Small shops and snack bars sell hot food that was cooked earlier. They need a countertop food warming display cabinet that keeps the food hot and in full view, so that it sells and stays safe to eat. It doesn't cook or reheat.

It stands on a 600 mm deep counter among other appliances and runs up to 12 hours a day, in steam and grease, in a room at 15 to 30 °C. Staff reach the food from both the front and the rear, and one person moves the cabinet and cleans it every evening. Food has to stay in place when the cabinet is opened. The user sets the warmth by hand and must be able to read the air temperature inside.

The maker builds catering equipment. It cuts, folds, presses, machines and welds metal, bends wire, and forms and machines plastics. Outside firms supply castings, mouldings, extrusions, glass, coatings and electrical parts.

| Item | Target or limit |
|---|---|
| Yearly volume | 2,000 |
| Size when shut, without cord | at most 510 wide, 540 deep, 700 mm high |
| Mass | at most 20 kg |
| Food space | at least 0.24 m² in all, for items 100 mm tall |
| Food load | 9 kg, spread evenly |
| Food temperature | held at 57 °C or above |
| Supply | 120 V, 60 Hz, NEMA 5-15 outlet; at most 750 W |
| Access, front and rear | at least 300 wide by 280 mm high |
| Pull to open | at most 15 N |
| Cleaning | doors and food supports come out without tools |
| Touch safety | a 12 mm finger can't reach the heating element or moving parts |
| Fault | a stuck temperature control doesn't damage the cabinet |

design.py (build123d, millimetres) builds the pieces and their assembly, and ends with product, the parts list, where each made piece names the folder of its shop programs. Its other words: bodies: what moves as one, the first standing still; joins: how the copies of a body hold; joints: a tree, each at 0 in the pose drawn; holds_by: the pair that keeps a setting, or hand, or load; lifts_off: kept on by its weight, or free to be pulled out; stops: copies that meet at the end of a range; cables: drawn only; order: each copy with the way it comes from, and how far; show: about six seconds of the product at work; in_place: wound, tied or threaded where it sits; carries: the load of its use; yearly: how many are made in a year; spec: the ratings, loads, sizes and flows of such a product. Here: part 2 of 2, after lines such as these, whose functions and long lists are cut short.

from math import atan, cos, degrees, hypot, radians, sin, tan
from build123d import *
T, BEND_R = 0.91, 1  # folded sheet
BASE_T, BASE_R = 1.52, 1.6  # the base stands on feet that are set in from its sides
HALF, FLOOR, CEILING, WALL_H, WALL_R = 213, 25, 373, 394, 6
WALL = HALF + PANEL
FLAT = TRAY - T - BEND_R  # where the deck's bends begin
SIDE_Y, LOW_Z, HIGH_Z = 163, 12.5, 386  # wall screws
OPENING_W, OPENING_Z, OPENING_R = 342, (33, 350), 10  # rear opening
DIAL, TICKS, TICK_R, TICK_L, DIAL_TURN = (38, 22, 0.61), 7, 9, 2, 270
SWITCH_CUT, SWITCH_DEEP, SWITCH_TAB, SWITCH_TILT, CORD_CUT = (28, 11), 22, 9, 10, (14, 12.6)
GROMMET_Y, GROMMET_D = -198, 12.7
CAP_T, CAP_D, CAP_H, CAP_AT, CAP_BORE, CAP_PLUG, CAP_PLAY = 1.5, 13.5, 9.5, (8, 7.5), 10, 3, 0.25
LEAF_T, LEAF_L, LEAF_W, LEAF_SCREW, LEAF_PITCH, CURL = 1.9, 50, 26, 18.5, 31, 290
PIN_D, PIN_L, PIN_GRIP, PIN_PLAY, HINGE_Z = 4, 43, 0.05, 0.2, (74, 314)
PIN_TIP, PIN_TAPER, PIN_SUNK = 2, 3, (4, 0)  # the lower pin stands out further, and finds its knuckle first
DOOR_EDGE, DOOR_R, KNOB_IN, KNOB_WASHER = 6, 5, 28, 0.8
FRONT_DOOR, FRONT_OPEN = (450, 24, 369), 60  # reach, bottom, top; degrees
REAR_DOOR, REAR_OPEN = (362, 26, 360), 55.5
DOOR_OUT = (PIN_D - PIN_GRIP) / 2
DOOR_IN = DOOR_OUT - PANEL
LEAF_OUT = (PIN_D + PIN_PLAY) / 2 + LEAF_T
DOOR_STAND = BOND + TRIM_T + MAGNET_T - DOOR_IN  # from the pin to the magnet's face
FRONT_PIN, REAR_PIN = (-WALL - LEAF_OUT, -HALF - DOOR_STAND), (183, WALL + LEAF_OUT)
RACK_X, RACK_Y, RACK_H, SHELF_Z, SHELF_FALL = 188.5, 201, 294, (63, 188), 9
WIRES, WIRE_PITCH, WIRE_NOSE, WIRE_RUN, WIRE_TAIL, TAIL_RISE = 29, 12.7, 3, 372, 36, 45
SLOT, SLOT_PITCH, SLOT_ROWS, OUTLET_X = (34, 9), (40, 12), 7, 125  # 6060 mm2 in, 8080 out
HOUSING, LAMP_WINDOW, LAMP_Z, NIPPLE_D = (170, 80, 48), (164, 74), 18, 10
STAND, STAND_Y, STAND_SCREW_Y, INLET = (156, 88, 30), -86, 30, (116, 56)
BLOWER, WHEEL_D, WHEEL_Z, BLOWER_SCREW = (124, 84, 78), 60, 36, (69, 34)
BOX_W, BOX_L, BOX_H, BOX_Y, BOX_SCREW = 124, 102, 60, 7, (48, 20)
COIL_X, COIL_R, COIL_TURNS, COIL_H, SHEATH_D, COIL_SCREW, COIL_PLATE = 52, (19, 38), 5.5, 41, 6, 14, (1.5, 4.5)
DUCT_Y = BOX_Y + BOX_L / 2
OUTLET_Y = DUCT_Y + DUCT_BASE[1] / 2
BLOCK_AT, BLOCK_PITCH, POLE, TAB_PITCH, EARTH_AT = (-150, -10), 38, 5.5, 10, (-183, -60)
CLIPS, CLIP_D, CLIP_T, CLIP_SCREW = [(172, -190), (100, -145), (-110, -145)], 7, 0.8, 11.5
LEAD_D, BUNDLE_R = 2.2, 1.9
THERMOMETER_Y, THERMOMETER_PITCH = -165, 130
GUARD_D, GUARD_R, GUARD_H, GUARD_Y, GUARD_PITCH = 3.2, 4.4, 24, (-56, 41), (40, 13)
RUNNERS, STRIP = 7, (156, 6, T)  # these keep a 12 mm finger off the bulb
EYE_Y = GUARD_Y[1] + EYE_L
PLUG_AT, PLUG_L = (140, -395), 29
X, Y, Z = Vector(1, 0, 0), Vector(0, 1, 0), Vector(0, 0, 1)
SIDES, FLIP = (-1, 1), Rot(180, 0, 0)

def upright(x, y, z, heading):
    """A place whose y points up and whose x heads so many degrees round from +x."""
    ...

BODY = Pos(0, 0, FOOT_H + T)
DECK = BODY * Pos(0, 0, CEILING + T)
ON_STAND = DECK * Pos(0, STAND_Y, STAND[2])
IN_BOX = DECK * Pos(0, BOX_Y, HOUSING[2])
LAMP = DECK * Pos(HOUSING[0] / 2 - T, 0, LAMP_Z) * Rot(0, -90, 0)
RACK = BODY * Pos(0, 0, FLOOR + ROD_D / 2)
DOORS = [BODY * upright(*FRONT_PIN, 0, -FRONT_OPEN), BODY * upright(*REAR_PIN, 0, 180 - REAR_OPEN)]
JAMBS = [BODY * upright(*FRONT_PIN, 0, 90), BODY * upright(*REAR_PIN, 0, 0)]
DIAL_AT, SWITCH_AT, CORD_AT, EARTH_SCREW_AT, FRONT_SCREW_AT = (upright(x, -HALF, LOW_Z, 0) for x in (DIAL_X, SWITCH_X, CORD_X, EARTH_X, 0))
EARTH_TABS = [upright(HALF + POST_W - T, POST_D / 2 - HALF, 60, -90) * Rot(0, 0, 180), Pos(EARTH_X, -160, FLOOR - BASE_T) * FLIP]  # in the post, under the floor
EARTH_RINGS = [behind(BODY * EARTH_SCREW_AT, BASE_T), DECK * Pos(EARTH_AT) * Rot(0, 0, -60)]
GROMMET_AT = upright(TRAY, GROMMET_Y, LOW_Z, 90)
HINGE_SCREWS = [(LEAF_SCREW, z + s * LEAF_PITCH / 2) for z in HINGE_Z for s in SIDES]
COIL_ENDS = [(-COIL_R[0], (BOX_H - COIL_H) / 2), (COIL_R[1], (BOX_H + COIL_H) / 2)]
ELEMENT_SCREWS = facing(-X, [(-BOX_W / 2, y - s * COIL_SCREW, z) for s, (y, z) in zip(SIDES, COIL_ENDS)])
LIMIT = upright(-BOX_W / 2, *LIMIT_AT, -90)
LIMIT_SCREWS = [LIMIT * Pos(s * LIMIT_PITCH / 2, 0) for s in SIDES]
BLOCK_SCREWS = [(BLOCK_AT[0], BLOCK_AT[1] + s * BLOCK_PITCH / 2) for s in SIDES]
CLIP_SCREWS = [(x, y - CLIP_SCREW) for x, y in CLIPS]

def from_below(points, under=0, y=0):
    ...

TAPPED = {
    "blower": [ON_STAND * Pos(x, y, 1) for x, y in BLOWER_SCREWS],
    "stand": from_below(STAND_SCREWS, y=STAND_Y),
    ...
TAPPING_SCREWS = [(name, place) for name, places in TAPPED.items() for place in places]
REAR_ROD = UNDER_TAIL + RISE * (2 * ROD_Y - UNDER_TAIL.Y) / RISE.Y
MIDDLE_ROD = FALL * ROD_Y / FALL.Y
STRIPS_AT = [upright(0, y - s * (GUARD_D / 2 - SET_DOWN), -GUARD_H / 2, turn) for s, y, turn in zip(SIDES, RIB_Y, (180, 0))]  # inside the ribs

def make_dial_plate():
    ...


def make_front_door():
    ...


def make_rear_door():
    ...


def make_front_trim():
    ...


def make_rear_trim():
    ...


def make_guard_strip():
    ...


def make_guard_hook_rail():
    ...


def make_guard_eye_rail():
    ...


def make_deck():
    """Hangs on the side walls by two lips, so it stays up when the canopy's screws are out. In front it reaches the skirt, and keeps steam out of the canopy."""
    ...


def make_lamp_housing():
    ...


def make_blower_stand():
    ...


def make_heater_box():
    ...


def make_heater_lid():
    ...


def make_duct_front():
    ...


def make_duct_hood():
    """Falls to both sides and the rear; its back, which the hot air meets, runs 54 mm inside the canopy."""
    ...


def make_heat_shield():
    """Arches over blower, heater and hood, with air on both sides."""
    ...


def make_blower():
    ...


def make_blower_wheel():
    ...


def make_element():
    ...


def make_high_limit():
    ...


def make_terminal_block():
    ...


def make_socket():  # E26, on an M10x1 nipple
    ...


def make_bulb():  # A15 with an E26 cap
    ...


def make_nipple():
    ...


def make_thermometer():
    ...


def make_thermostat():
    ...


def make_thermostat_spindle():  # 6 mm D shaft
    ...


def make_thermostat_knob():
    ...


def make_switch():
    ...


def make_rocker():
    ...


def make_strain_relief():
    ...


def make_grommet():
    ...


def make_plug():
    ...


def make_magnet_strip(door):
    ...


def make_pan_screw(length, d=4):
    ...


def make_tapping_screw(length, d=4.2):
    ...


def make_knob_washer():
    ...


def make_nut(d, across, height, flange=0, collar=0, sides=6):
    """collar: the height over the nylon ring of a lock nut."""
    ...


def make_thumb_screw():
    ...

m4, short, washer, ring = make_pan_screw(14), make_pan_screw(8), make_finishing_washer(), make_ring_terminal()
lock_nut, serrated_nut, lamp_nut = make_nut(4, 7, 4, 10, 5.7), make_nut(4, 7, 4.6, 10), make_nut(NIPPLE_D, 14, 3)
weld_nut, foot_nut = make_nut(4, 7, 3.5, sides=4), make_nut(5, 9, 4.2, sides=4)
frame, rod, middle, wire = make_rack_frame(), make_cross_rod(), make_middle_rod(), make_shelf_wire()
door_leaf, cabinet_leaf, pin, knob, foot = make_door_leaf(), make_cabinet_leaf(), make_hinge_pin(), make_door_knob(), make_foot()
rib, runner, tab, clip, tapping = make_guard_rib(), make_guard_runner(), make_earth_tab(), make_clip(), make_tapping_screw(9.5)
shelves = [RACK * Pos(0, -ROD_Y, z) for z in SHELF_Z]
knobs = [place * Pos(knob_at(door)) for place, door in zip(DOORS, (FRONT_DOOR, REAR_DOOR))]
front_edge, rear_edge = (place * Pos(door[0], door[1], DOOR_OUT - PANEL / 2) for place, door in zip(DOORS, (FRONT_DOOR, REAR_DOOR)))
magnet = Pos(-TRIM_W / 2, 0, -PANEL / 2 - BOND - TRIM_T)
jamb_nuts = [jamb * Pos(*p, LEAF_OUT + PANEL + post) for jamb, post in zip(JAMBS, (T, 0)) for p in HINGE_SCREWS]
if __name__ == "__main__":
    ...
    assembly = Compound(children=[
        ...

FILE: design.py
        # controls
        BODY * DIAL_AT * make_dial_plate(),  # Dial plate-1
        BODY * DIAL_AT * Pos(0, 0, -BASE_T) * make_thermostat(),  # Thermostat-1
        BODY * DIAL_AT * Pos(0, 0, -BASE_T) * make_thermostat_spindle(),  # Thermostat spindle-1
        BODY * DIAL_AT * Pos(0, 0, DIAL[2]) * make_nut(8, 10, 2),  # Thermostat nut-1

        BODY * DIAL_AT * Pos(0, 0, 5.5 - BASE_T) * make_thermostat_knob(),  # Thermostat knob-1
        BODY * SWITCH_AT * make_switch(),  # Switch-1
        BODY * SWITCH_AT * Rot(0, SWITCH_TILT, 0) * make_rocker(),  # Switch rocker-1
        BODY * CORD_AT * make_strain_relief(),  # Strain relief-1
        BODY * GROMMET_AT * make_grommet(),  # Grommet-1
        upright(*PLUG_AT, 12, 0) * make_plug(),  # Plug-1
        *[place * short for place in (BODY * EARTH_SCREW_AT, *from_below([EARTH_AT]))],  # Earth screw
        *[BODY * place * tab for place in EARTH_TABS],  # Earth tab
        *[place * ring for place in EARTH_RINGS],  # Ring terminal
        *[place * Pos(0, 0, 0.75) * serrated_nut for place in EARTH_RINGS],  # Earth nut
        # doors
        DOORS[0] * Pos(0, 0, DOOR_OUT) * make_front_door(),  # Front door-1
        DOORS[1] * Pos(0, 0, DOOR_OUT) * make_rear_door(),  # Rear door-1
        front_edge * make_front_trim(),  # Front trim-1
        rear_edge * make_rear_trim(),  # Rear trim-1
        front_edge * magnet * make_magnet_strip(FRONT_DOOR),  # Front magnet-1
        rear_edge * magnet * make_magnet_strip(REAR_DOOR),  # Rear magnet-1
        *[place * Pos(0, 0, DOOR_OUT) * knob for place in knobs],  # Door knob
        *[place * Pos(0, 0, DOOR_IN) * FLIP * make_knob_washer() for place in knobs],  # Knob washer
        *[place * Pos(0, 0, DOOR_IN - KNOB_WASHER) * FLIP * m4 for place in knobs],  # Knob screw
        *[door * Pos(0, z) * door_leaf for door in DOORS for z in HINGE_Z],  # Door leaf
        *[door * Pos(0, z + LEAF_L / 2 - sunk) * Rot(90, 0, 0) * pin for door in DOORS for z, sunk in zip(HINGE_Z, PIN_SUNK)],  # Hinge pin
        *[door * Pos(*p, DOOR_OUT + LEAF_T) * m4 for door in DOORS for p in HINGE_SCREWS],  # Door screw
        *[door * Pos(*p, DOOR_IN) * FLIP * lock_nut for door in DOORS for p in HINGE_SCREWS],  # Door nut
        *[jamb * Pos(0, z) * cabinet_leaf for jamb in JAMBS for z in HINGE_Z],  # Cabinet leaf
        *[jamb * Pos(*p, LEAF_OUT - LEAF_T) * FLIP * m4 for jamb in JAMBS for p in HINGE_SCREWS],  # Leaf screw
        *[place * make_nut(4, 7, 3.2, collar=5) for place in jamb_nuts[:2]],  # Lower leaf nut
        *[place * lock_nut for place in jamb_nuts[2:]],  # Leaf nut
        # rack
        *[RACK * Pos(s * RACK_X, 0) * frame for s in SIDES],  # Rack frame
        *[shelf * place * rod for shelf in shelves for place in (Pos(), Pos(REAR_ROD))],  # Cross rod
        *[shelf * Pos(MIDDLE_ROD) * middle for shelf in shelves],  # Middle rod
        *[shelf * place * wire for shelf in shelves for place in GridLocations(WIRE_PITCH, 1, WIRES, 1)],  # Shelf wire
        # heater deck
        DECK * make_deck(),  # Deck-1
        DECK * make_lamp_housing(),  # Lamp housing-1
        DECK * Pos(0, STAND_Y) * make_blower_stand(),  # Blower stand-1
        ON_STAND * make_blower(),  # Blower-1
        ON_STAND * Pos(0, 0, WHEEL_Z) * Rot(0, -90, 0) * make_blower_wheel(),  # Blower wheel-1
        IN_BOX * make_heater_box(),  # Heater box-1
        IN_BOX * make_element(),  # Heating element-1
        IN_BOX * LIMIT * make_high_limit(),  # High-limit cut-out-1
        IN_BOX * Pos(0, 0, BOX_H) * make_heater_lid(),  # Heater lid-1
        DECK * Pos(0, DUCT_Y) * make_duct_front(),  # Duct front-1
        DECK * Pos(0, DUCT_Y) * make_duct_hood(),  # Duct hood-1
        DECK * make_heat_shield(),  # Heat shield-1
        DECK * Pos(BLOCK_AT) * make_terminal_block(),  # Terminal block-1
        DECK * Pos(0, THERMOMETER_Y, -T) * FLIP * make_thermometer(),  # Thermometer-1
        *[DECK * Pos(point) * clip for point in CLIPS],  # Cable clip
        *[place * short for place in from_below(CLIP_SCREWS)],  # Clip screw
        *[DECK * Pos(x, y, 2 * CLIP_T) * serrated_nut for x, y in CLIP_SCREWS],  # Clip nut
        *[place * tapping for _, place in TAPPING_SCREWS],  # Deck screw
        *[IN_BOX * place * short for place in ELEMENT_SCREWS],  # Element screw
        *[IN_BOX * place * Pos(0, 0, 0.6) * make_tapping_screw(6.5, 2.9) for place in LIMIT_SCREWS],  # Cut-out screw
        *[place * make_pan_screw(10) for place in from_below(BLOCK_SCREWS)],  # Block screw
        *[DECK * Pos(x, y, 4) * serrated_nut for x, y in BLOCK_SCREWS],  # Block nut
        # lamp
        LAMP * Pos(0, 0, -6) * make_nipple(),  # Nipple-1
        *[LAMP * Pos(0, 0, z) * lamp_nut for z in (0, -T - 3)],  # Nipple nut
        LAMP * Pos(0, 0, 3) * make_socket(),  # Lamp socket-1
        LAMP * Pos(0, 0, 25) * make_bulb(),  # Bulb-1
        *[DECK * place * rib for place in GridLocations(GUARD_PITCH[0], 1, 4, 1)],  # Guard rib
        *[DECK * Pos(0, sum(GUARD_Y) / 2) * place * runner for place in GridLocations(1, GUARD_PITCH[1], 1, RUNNERS)],  # Guard runner
        *[DECK * place * make_guard_strip() for place in STRIPS_AT],  # Guard strip
        DECK * Pos(0, GUARD_Y[0]) * make_guard_hook_rail(),  # Guard hook rail-1
        DECK * Pos(0, GUARD_Y[1], -T - GUARD_D / 2) * make_guard_eye_rail(),  # Guard eye rail-1
        DECK * Pos(0, EYE_Y) * weld_nut,  # Guard nut-1
        DECK * Pos(0, EYE_Y, -T - GUARD_D) * FLIP * make_thumb_screw(),  # Thumb screw-1
    ])

def copies(name, first, last=None):
    """Name-1 to Name-first, or Name-first to Name-last."""
    return [f"{name}-{k}" for k in (range(first, last + 1) if last else range(1, first + 1))]


def made(material, finish, *names):
    return {name: {"folder": name.lower().replace(" ", "_"), "material": material, "finish": finish} for name in names}


def standard(size, *names):
    return {name: {"bought": size, "finish": "stainless steel"} for name in names}


def unit(description, material, finish, grams, *threads):
    """threads: (male, diameter, pitch, from z, to z)"""
    listed = [{"male": male, "d": d, "pitch": pitch, "from": [0, 0, a], "to": [0, 0, b]} for male, d, pitch, a, b in threads]
    return {"bought": description, "material": material, "finish": finish, "grams": grams, "threads": listed}


def put(names, way=None, travel=30):
    """One step of assembly: way is the side that it comes from, or a list of moves from its place outward."""
    step = {"put": [names] if isinstance(names, str) else names}
    return step if way is None else step | ({"path": way} if isinstance(way, list) else {"from": way, "travel": travel})


def spot(place, *point):
    return (place * Pos(*point)).position


def lead(colour, *points, d=LEAD_D):
    ways = [(b - a).normalized() for a, b in zip(points[:1] + points[:-1], points[1:] + points[-1:])]
    return {"d": d, "finish": f"{colour} rubber", "through": [["cabinet", p, way] for p, way in zip(points, ways)]}

def riser(k):
    """Lead k's way from the base through the grommet, up the closing post, and across the deck through its clips."""
    a, b = BUNDLE_R * cos(radians(72 * k)), BUNDLE_R * sin(radians(72 * k))
    x, y = HALF + CAP_AT[0] + 1, CAP_AT[1] - HALF
    way = [(HALF - 19, GROMMET_Y + 7, LOW_Z, 0), (HALF - 10, GROMMET_Y, LOW_Z, 0), (HALF + 3, GROMMET_Y, LOW_Z, 0), (x, GROMMET_Y, LOW_Z + 8, 90), (x, GROMMET_Y, 40, 90),
           (x, y, CEILING - 25, 90), (x, y, CEILING - 3, 100), (WALL, y, CEILING + 2.5, 145), (FLAT, y, CEILING + 5, 175), (HALF - 13, y + 3, CEILING + 5.2, 180)]  # with the bundle's heading
    across = [*((u + du, v) for u, v in CLIPS for du in (12, 6, -6, -12)), (-152, -115)]
    return [*(spot(BODY, u - b * sin(radians(turn)), v + a, z + b * cos(radians(turn))) for u, v, z, turn in way), *(spot(DECK, u, v + a, CLIP_T + CLIP_D / 2 - b) for u, v in across)]


def block_tab(k, pole):
    """Above tab k (0 to 3) of the terminal block, and on it."""
    x, y = BLOCK_AT[0] + (k - 1.5) * TAB_PITCH, BLOCK_AT[1] + {"line": -POLE, "neutral": POLE}[pole]
    return [spot(DECK, x, y, 28), spot(DECK, x, y, 13)]


def pushed_on(place, x, y, z, way=Z):
    """On a tab, and a little way off it."""
    return [spot(place, x, y, z), spot(place, Vector(x, y, z) + way * 12)]


COMMON, SWITCHED, NEUTRAL = (pushed_on(BODY * SWITCH_AT, k * SWITCH_TAB, 0, -SWITCH_DEEP - 8, -Z) for k in (0, -1, 1))
THERMOSTAT_IN, THERMOSTAT_OUT = (pushed_on(BODY * DIAL_AT, 38, 0, z - BASE_T, X) for z in (-7, -12))
LIMIT_IN, LIMIT_OUT = (pushed_on(IN_BOX * LIMIT, 0, y, 21) for y in (-6, 6))
ELEMENT_IN, ELEMENT_OUT = (pushed_on(IN_BOX, -BOX_W / 2 - 20, y, z, -X) for y, z in COIL_ENDS)
MOTOR_IN, MOTOR_OUT = (pushed_on(ON_STAND, -BLOWER[0] / 2 - 45, y, WHEEL_Z + 34, -X) for y in (-8, 8))
LAMP_IN, LAMP_OUT = ([spot(LAMP, 0, y, z) for z in (17, -12)] + [spot(DECK, u, v + y, 8) for u, v in [(108, 20), (90, 45), (40, 46), (-40, 46), (-90, 45)]] + [spot(DECK, -120, 15 + y, 26)]
                     for y in (-1.3, 1.3))
CORD_EARTH, DECK_EARTH = (pushed_on(place, 11, 0, 1.7, (X + Z) / 2) for place in EARTH_RINGS)
POST_EARTH, BASE_EARTH = (pushed_on(BODY * place, 0, 17, 2.4, (Y + Z / 2) / 2) for place in EARTH_TABS)
CORD_END = pushed_on(BODY * CORD_AT, 0, 0, -14, -Z)
UNDER_FLOOR = [spot(BODY, x, y, LOW_Z) for x, y in [(112, -160), (150, -152), (174, -178)]]

BLOWER_UNIT = "cross-flow blower 120 V 20 W, wheel 60 x 120, impedance-protected shaded-pole motor, class H, 80 m3/h free"  # some 50 m3/h in the cabinet
THERMOSTAT_UNIT = "adjustable bimetal thermostat 30-60 C, 120 V 15 A, M8x0.75 bush and locating lug"  # it feels the floor from below: some 40 to 90 C in the chamber
SWITCH_UNIT = "lit rocker switch with 8 A circuit breaker, 31 x 14.5, cut-out 28 x 11, 1-pole, 125 V"
LOCK_NUT = unit("nylon-insert flange lock nut M4, 7 across flats", "stainless steel 304", "stainless steel", 1.6, (False, 4, 0.7, 0, 5.7))
SERRATED_NUT = unit("serrated flange lock nut M4, 7 across flats", "stainless steel 304", "stainless steel", 1.5, (False, 4, 0.7, 0, 4.6))
WELD_NUT = unit("square weld nut M4, DIN 928", "stainless steel 304", "stainless steel", 1, (False, 4, 0.7, 0, 3.5))
REAR_AJAR = degrees((DOOR_STAND + T - LEAF_OUT) / (REAR_PIN[0] + OPENING_W / 2))  # the rear magnet lands just short of parallel
FRONT_WIDE, REAR_WIDE = 200.5, 152.8  # where the leaves meet the post, and each other


def door_parts(k, name):
    return [f"{name} door-1", f"{name} trim-1", f"{name} magnet-1", f"Door knob-{k}", f"Knob washer-{k}", f"Knob screw-{k}",
            *(c for part, n in (("Door leaf", 2), ("Hinge pin", 2), ("Door screw", 4), ("Door nut", 4)) for c in copies(part, n * k - n + 1, n * k))]


def door_steps(k, name):
    along, out = Plane(DOORS[k - 1]).x_dir, Plane(DOORS[k - 1]).z_dir
    hinges = [{"group": f"hinge {n}", "steps": [put(f"Door leaf-{n}"), put(f"Hinge pin-{n}", Z, 50)]} for n in (2 * k - 1, 2 * k)]
    steps = [put(f"{name} door-1"), put(f"{name} trim-1", along), put(f"{name} magnet-1", -out), *(put("@" + h["group"], out) for h in hinges),
             put(copies("Door screw", 4 * k - 3, 4 * k), out), put(copies("Door nut", 4 * k - 3, 4 * k), -out),
             put(f"Knob washer-{k}", -out), put(f"Knob screw-{k}", -out), put(f"Door knob-{k}", out)]
    return [*hinges, {"group": f"{name} door", "steps": steps}, put(f"@{name} door", [Z * 24, along * 200]) | {"turn": {"at": DOORS[k - 1].position, "axis": -Z, "angle": 30}}]


def shelf_steps(k):
    return {"group": f"shelf {k}", "steps": [put([*copies("Cross rod", 2 * k - 1, 2 * k), f"Middle rod-{k}"]), put(copies("Shelf wire", WIRES * k - WIRES + 1, WIRES * k), Z, 80)]}


def wall_screw_steps(name, count, washers_before):
    """Left, right and rear."""
    return [put(copies(part, before + first, before + last), way)
            for first, last, way in ((1, 2, -X), (3, 4, X), (5, count, Y)) for part, before in (("Finishing washer", washers_before), (name, 0))]


def weld_nut_steps(name, count, open_side):
    return [put(copies(name, first, last), [way * 50, open_side * 30]) for first, last, way in ((1, 2, X), (3, 4, -X), (5, count, -Y))]


def screw_step(name):
    return put([f"Deck screw-{k}" for k, (holds, _) in enumerate(TAPPING_SCREWS, 1) if holds == name], Plane(TAPPED[name][0]).z_dir)


product = {
    "name": "Countertop food warming display cabinet",
    "yearly": 2000,
    "pieces": {
        **made("stainless steel 304", "stainless steel", "Base", "Deck", "Lamp housing", "Hinge post", "Door leaf", "Cabinet leaf", "Hinge pin", "Rack frame", "Cross rod", "Middle rod",
               "Shelf wire", "Rack stop", "Guard rib", "Guard runner", "Guard strip", "Guard hook rail", "Guard eye rail", "Blower stand", "Heater box", "Heater lid", "Duct front", "Duct hood", "Heat shield"),
        **made("stainless steel 430", "stainless steel", "Closing post", "Strike"),  # magnetic
        **made("galvanised steel DX51D", "zinc steel", "Bottom cover"),
        **made("PC", "clear", "Enclosure", "Front door", "Rear door"),
        **made("PC V0", "white plastic", "Canopy"),
        **made("PA6 V0", "white plastic", "Post cap"),
        **made("aluminium 6063-T6", "aluminium", "Front trim", "Rear trim"),
        **made("aluminium 5052-H32", "aluminium", "Dial plate", "Rating plate", "Lamp notice"),
        **standard("ISO7045 M4x14", "Post screw", "Door screw", "Leaf screw"),
        **standard("ISO7045 M4x8", "Clip screw", "Earth screw", "Element screw"),
        **standard("ISO7045 M4x10", "Block screw"),
        **standard("TAPPING 4.2x9.5", "Deck screw"),
        **standard("TAPPING 2.9x6.5", "Cut-out screw"),
        **standard("ISO7089 M4", "Knob washer"),
        **standard("ISO10511 M4", "Lower leaf nut"),
        **standard("ISO7045 M5x14", "Foot screw"), **standard("ISO7045 M4x8", "Cover screw"),  # with a dry locking patch
        "Knob screw": unit("pan head screw M4 x 14, cross recess, with dry nylon locking patch", "stainless steel 304", "stainless steel", 1.9, (True, 4, 0.7, 0, -14)),  # 0.3 N m: 9 MPa under its washer
        "Wall screw": unit("countersunk screw M4 x 14, cross recess, with locking patch", "stainless steel 304", "stainless steel", 1.4, (True, 4, 0.7, -2.2, -14)),
        "Canopy screw": unit("countersunk screw M4 x 18, cross recess, with locking patch", "stainless steel 304", "stainless steel", 1.7, (True, 4, 0.7, -2.2, -18)),
        **dict.fromkeys(["Post nut", "Door nut", "Leaf nut"], LOCK_NUT),
        **dict.fromkeys(["Clip nut", "Block nut", "Earth nut"], SERRATED_NUT),
        **dict.fromkeys(["Wall nut", "Canopy nut", "Guard nut"], WELD_NUT),
        "Cover nut": WELD_NUT | {"material": "mild steel", "finish": "zinc steel"},
        "Foot nut": unit("square weld nut M5, DIN 928", "stainless steel 304", "stainless steel", 2, (False, 5, 0.8, 0, 4.2)),
        "Sealant": unit("clear food-grade silicone sealant, neutral cure", "silicone", "clear", 23),
        "Earth tab": unit("weld-on earth tab 6.3 x 0.8, stainless", "stainless steel 304", "stainless steel", 0.7),
        "Cable clip": unit("P-clip 7 mm, 10 wide, M4, silicone-coated stainless", "stainless steel 304", "stainless steel", 3),
        "Finishing washer": unit("finishing cup washer no. 8, 14 x 3", "stainless steel 304", "stainless steel", 0.8),
        "Thumb screw": unit("knurled thumb screw M4 x 8, with collar 10, head 16 x 9.5", "stainless steel 303", "stainless steel", 8.4, (True, 4, 0.7, 0, -8)),
        "Thermostat nut": unit("thin panel nut M8x0.75, hexagon 10, 2 thick, brass", "brass", "nickel", 0.6, (False, 8, 0.75, 0, 2)),
        "Nipple nut": unit("thin panel nut M10x1, hexagon 14, 3 thick, brass", "brass", "nickel", 2.5, (False, NIPPLE_D, 1, 0, 3)),
        "Nipple": unit("threaded lamp tube M10x1 x 18, zinc plated steel", "zinc steel", "zinc steel", 3.5, (True, NIPPLE_D, 1, 0, 18)),
        "Lamp socket": unit("porcelain lamp holder E26, M10x1 entry, 250 V", "ceramic", "white", 70, (False, NIPPLE_D, 1, 0, 10), (False, 26.4, 3.63, 27, 46)),
        "Bulb": unit("coated appliance bulb A15 E26, 120 V 40 W", "glass", "white glass", 25, (True, 26.4, 3.63, 5, 24)),
        "Blower": unit(BLOWER_UNIT, "zinc steel", "zinc steel", 750),
        "Blower wheel": unit(BLOWER_UNIT, "aluminium", "aluminium", 110),
        "Heating element": unit("spiral tubular heating element 120 V 600 W, moving air", "stainless steel 321", "stainless steel", 170) | {"threads": [
            {"male": False, "d": 4, "pitch": 0.7, "from": spot(place, 0, 0, -T), "to": spot(place, 0, 0, -T - COIL_PLATE[1])} for place in ELEMENT_SCREWS]},
        # the air leaves the coil 43 K above the chamber, at 133 C at most; with a stuck thermostat the cut-out opens at some 110 C in the chamber
        "High-limit cut-out": unit("ceramic bimetal disc thermal cut-out, 150 C, opens when hot, closes again as it cools, 10 A", "ceramic", "white", 8),
        "Terminal block": unit("barrier terminal block, 2 poles of four 6.3 tabs, 300 V, 20 A", "bakelite", "black plastic", 30),
        "Thermometer": unit("bar thermometer 40-100 C", "stainless steel 304", "stainless steel", 25),
        "Thermostat": unit(THERMOSTAT_UNIT, "zinc steel", "zinc steel", 22, (True, 8, 0.75, 0, 4.6)),
        "Thermostat spindle": unit(THERMOSTAT_UNIT, "brass", "brass", 4),
        "Thermostat knob": unit("push-on control knob with spring clip, for shaft 6 mm D, 13 x 12, black", "pa66", "black plastic", 1.7),
        "Switch": unit(SWITCH_UNIT, "pa66", "black plastic", 10),
        "Switch rocker": unit(SWITCH_UNIT, "pc", "red plastic", 1.2),
        "Strain relief": unit("snap-in cord grip bushing with a round head 17, for SJT 18/3 cord", "pa6", "black plastic", 2.1),
        "Grommet": unit("nylon snap-in cable bushing for a 12.7 hole, bore 9.5, head 14.7, 10.3 long", "pa66", "black plastic", 0.8),
        "Plug": unit("moulded mains cord set, 1.83 m SJT 18/3, earthed NEMA 5-15P plug, 125 V 10 A", "pvc", "black", 27),
        "Ring terminal": unit("bare crimp ring terminal M4, 0.5-1.5 mm2", "copper, tinned", "tin", 0.6),
        "Door knob": unit("mushroom knob 21 x 18, M4 insert", "bakelite", "black plastic", 6, (False, 4, 0.7, 0, 12)),
        "Front magnet": unit("self-adhesive magnet strip 10 x 1.5 x 345", "magnetic rubber", "black", 19),
        "Rear magnet": unit("self-adhesive magnet strip 10 x 1.5 x 334", "magnetic rubber", "black", 18),
        "Foot": unit("tapered rubber foot with moulded-in washer, 25 x 20, for M5, 14 kg", "rubber", "black rubber", 9.5),
    },
    "bodies": {"cabinet": ["Base-1"], "front door": door_parts(1, "Front"), "rear door": door_parts(2, "Rear"),
               "rocker": ["Switch rocker-1"], "dial": ["Thermostat spindle-1", "Thermostat knob-1"], "wheel": ["Blower wheel-1"]},
    "joins": [
        # resistance welds: at every crossing of wires, and on nuts, tabs and the lamp housing
        *([rod, frame, "weld"] for rod in copies("Cross rod", 4) for frame in copies("Rack frame", 2)),
        *([wire, rod, "weld"] for k in (1, 2) for wire in copies("Shelf wire", WIRES * k - WIRES + 1, WIRES * k) for rod in [*copies("Cross rod", 2 * k - 1, 2 * k), f"Middle rod-{k}"]),
        *([rib, rail, "weld"] for rib in copies("Guard rib", 4) for rail in [*copies("Guard runner", RUNNERS), *copies("Guard strip", 2), "Guard hook rail-1", "Guard eye rail-1"]),
        *([nut, sheet, "weld"] for sheet, nuts in (("Base-1", copies("Wall nut", 5) + copies("Foot nut", 4)), ("Deck-1", [*copies("Canopy nut", 6), "Guard nut-1"]),
                                                   ("Bottom cover-1", ["Cover nut-1"])) for nut in nuts),
        ["Lamp housing-1", "Deck-1", "weld"], ["Earth tab-1", "Closing post-1", "weld"], ["Earth tab-2", "Base-1", "weld"],
        *([stop, "Base-1", "weld"] for stop in copies("Rack stop", 2)),  # TIG, all round each leg
        *([frame, "Base-1", "rests"] for frame in copies("Rack frame", 2)),
        *([f"Hinge pin-{k}", f"Door leaf-{k}", "press"] for k in (1, 2, 3, 4)),
        *([f"{name} {a}-1", f"{name} {b}-1", "glue"] for name in ("Front", "Rear") for a, b in (("trim", "door"), ("magnet", "trim"))),
        ["Strike-1", "Enclosure-1", "glue"],  # on foam tape 0.5 thick, which lets the wall grow
        *(["Sealant-1", piece, "glue"] for piece in ("Base-1", "Enclosure-1", "Closing post-1")),  # it cures in place, and is itself the glue
        ["Rating plate-1", "Base-1", "glue"], ["Lamp notice-1", "Base-1", "glue"], ["Dial plate-1", "Base-1", "glue"],
        ["Switch-1", "Base-1", "snap"], ["Strain relief-1", "Base-1", "snap"], ["Grommet-1", "Base-1", "snap"],
        ["Thermostat knob-1", "Thermostat spindle-1", "press"],  # pushed on, and held by its spring clip
    ],
    "joints": [
        # an open door stays where the hand leaves it; shut, its magnet holds it with some 10 N
        {"name": "front", "type": "hinge", "on": "cabinet", "moves": "front door", "at": DOORS[0].position, "axis": -Z, "range": [-FRONT_OPEN, FRONT_WIDE - FRONT_OPEN], "holds_by": "hand", "lifts_off": True},
        {"name": "rear", "type": "hinge", "on": "cabinet", "moves": "rear door", "at": DOORS[1].position, "axis": -Z, "range": [REAR_AJAR - REAR_OPEN, REAR_WIDE - REAR_OPEN], "holds_by": "hand", "lifts_off": True},
        {"name": "power", "type": "hinge", "on": "cabinet", "moves": "rocker", "at": (BODY * SWITCH_AT).position, "axis": -Z, "range": [0, 2 * SWITCH_TILT]},
        {"name": "temperature", "type": "hinge", "on": "cabinet", "moves": "dial", "at": (BODY * DIAL_AT).position, "axis": Y, "range": [-DIAL_TURN / 2, DIAL_TURN / 2]},
        {"name": "blower", "type": "hinge", "on": "cabinet", "moves": "wheel", "at": spot(ON_STAND, 0, 0, WHEEL_Z), "axis": -X},
    ],
    "stops": [{"joint": "front", "at": -FRONT_OPEN, "between": ["Front magnet-1", "Closing post-1"]}, {"joint": "rear", "at": REAR_AJAR - REAR_OPEN, "between": ["Rear magnet-1", "Strike-1"]}],
    "cables": [
        lead("black", Vector(*PLUG_AT, 12) + Y * PLUG_L, Vector(*PLUG_AT, 12) + Y * 40, spot(BODY * CORD_AT, 0, 0, 20), spot(BODY * CORD_AT, 0, 0, 7), CORD_END[0], d=7.8),
        lead("black", *CORD_END, spot(BODY, 150, -163, LOW_Z + 4), *COMMON[::-1]),
        lead("white", *CORD_END, spot(BODY, 156, -169, LOW_Z), *NEUTRAL[::-1]),
        lead("green", *CORD_END, spot(BODY, 192, -194, LOW_Z - 4), *CORD_EARTH[::-1]),
        # 18 AWG leads for 250 C with insulated 6.3 receptacles; two leads on one tab share a receptacle
        lead("black", *SWITCHED, *UNDER_FLOOR[1:], *riser(0), spot(DECK, -135, -52, 25), *LIMIT_IN[::-1]),
        lead("black", *LIMIT_OUT, *block_tab(3, "line")),
        lead("white", *NEUTRAL, *UNDER_FLOOR[2:], *riser(1), spot(DECK, -174, -35, 22), *block_tab(0, "neutral")),
        lead("black", *THERMOSTAT_IN, *UNDER_FLOOR, *riser(2), spot(DECK, -162, -50, 22), *block_tab(0, "line")),
        lead("red", *THERMOSTAT_OUT, *UNDER_FLOOR, *riser(3), spot(DECK, -128, -48, 18), *ELEMENT_IN[::-1]),
        lead("white", *ELEMENT_OUT, *block_tab(3, "neutral")),
        lead("green", *BASE_EARTH, *riser(4), *DECK_EARTH[::-1]),
        lead("green", *BASE_EARTH, *riser(4)[:4], *POST_EARTH[::-1]),
        lead("black", *LAMP_IN, *block_tab(2, "line")),
        lead("white", *LAMP_OUT, *block_tab(2, "neutral")),
        lead("black", *MOTOR_IN, spot(DECK, -140, -70, 95), *block_tab(1, "line")),
        lead("white", *MOTOR_OUT, spot(DECK, -135, -55, 95), *block_tab(1, "neutral")),
    ],
    "order": [
        {"group": "guard", "steps": [put("Guard hook rail-1"), put(copies("Guard rib", 4), Y), put("Guard eye rail-1", Y), put(copies("Guard runner", RUNNERS), Z),
                                     put("Guard strip-1", [Y * 5, Z * 40]), put("Guard strip-2", [-Y * 5, Z * 40])]},
        {"group": "deck", "steps": [
            put("Deck-1"), put("Guard nut-1", Z), *weld_nut_steps("Canopy nut", 6, Z), put("Lamp housing-1", Z),
            put("Heater box-1", Z, 70), screw_step("box"), put("Heating element-1", [X * 24, Z * 70]), put(copies("Element screw", 2), -X),
            put("High-limit cut-out-1", -X), put(copies("Cut-out screw", 2), -X), put("Heater lid-1", Z), screw_step("lid"),
            put("Nipple-1", X, 40), put("Nipple nut-1", [-X * 30, -Z * 50]), put("Nipple nut-2", X), put("Lamp socket-1", [-X * 30, -Z * 60]), put("Bulb-1", [-X * 30, -Z * 60]),
            put("Blower stand-1", [-Y * 10, Z * 120]), screw_step("stand"), put(["Blower-1", "Blower wheel-1"], [-Y * 10, Z * 120]), screw_step("blower"),
            put("Duct front-1", Z, 120), screw_step("duct"), put("Duct hood-1", Z, 120), screw_step("hood"),
            put("Terminal block-1", Z), put(copies("Block screw", 2), -Z), put(copies("Block nut", 2), Z), put("Earth screw-2", -Z), put("Ring terminal-2", Z), put("Earth nut-2", Z),
            put(copies("Cable clip", 3), Z), put(copies("Clip screw", 3), -Z), put(copies("Clip nut", 3), Z), put("Thermometer-1", -Z), screw_step("thermometer"),
            put("Heat shield-1", Z, 130), screw_step("shield"), put("@guard", [Y * 8, -Z * 30]), put("Thumb screw-1", -Z)]},
        {"group": "post", "steps": [put("Closing post-1"), put("Earth tab-1", [-X * 5, -Z * 70])]},
        {"group": "cover", "steps": [put("Bottom cover-1"), put("Cover nut-1", Y)]}, shelf_steps(1), shelf_steps(2),
        {"group": "rack", "steps": [put("Rack frame-1"), put("@shelf 1", X), put("@shelf 2", X), put("Rack frame-2", X)]},
        put("Base-1"), put(copies("Rack stop", 2), Z), *weld_nut_steps("Wall nut", 5, -Z), *(put(copies("Foot nut", k, k + 1), [Z * 2, way * 30, -Z * 30]) for k, way in ((1, X), (3, -X))), put("Earth tab-2", [-Z * 5, -X * 20, -Z * 30]), put("Rating plate-1", Z), put("Dial plate-1", -Y), put("Lamp notice-1", -Y),
        put(["Thermostat-1", "Thermostat spindle-1"], [Y * 20, -Z * 30]), put("Thermostat nut-1", -Y), put("Thermostat knob-1", -Y),
        put(["Switch-1", "Switch rocker-1"], -Y, 40), put("Strain relief-1", -Y), put("Plug-1", -Y), put("Grommet-1", X), put("Earth screw-1", -Y),
        put("Ring terminal-1", [Y * 14, -Z * 30]), put("Earth nut-1", [Y * 14, -Z * 30]),
        put("Enclosure-1", Z), *wall_screw_steps("Wall screw", 5, 0), put("Strike-1", Y),
        put("Hinge post-1", -Y, 50), put("@post", X), put(copies("Post screw", 2), -X), put(copies("Post screw", 3, 4), X), put(copies("Post nut", 2), X), put(copies("Post nut", 3, 4), -X),
        put("Sealant-1") | {"in_place": "poured"},
        put(copies("Cabinet leaf", 2), -Y), put(copies("Leaf screw", 4), -X), put(copies("Lower leaf nut", 2) + copies("Leaf nut", 2), X),
        put(copies("Cabinet leaf", 3, 4), Y), put(copies("Leaf screw", 5, 8), Y), put(copies("Leaf nut", 3, 6), -Y),
        put("@deck", Z, 60), put("Post cap-1", Z, 40), put("@cover", -Z), put("Cover screw-1", -Y), put(copies("Foot", 4), -Z), put(copies("Foot screw", 4), -Z),
        put("Canopy-1", Z, 140), *wall_screw_steps("Canopy screw", 6, 5),
        put("@rack", [Z * 18, -Y * 450]), *door_steps(1, "Front"), *door_steps(2, "Rear"),
    ],
    "show": [
        {"move": {"front": -FRONT_OPEN, "rear": REAR_AJAR - REAR_OPEN}, "seconds": 1.5}, {"move": {"power": 2 * SWITCH_TILT}, "seconds": 0.4}, {"light": True, "seconds": 0.3},
        {"move": {"temperature": 60, "blower": 1440}, "seconds": 1.8, "steady": True}, {"move": {"front": 45, "blower": 2880}, "seconds": 2},
    ],
    "carries": [{"on": copies("Shelf wire", WIRES * k + 4, WIRES * k + WIRES - 3), "newtons": 50} for k in (0, 1)],
    "spec": {
        "volts": 120, "watts": 660, "hot": {"Heating element-1": 500},
        "flows": [{"of": "air", "bar": 0, "in": spot(DECK, 0, STAND_Y, 2), "out": spot(DECK, OUTLET_X - SLOT_PITCH[0] / 2, OUTLET_Y, 2), "bore": 6}],
    },
}
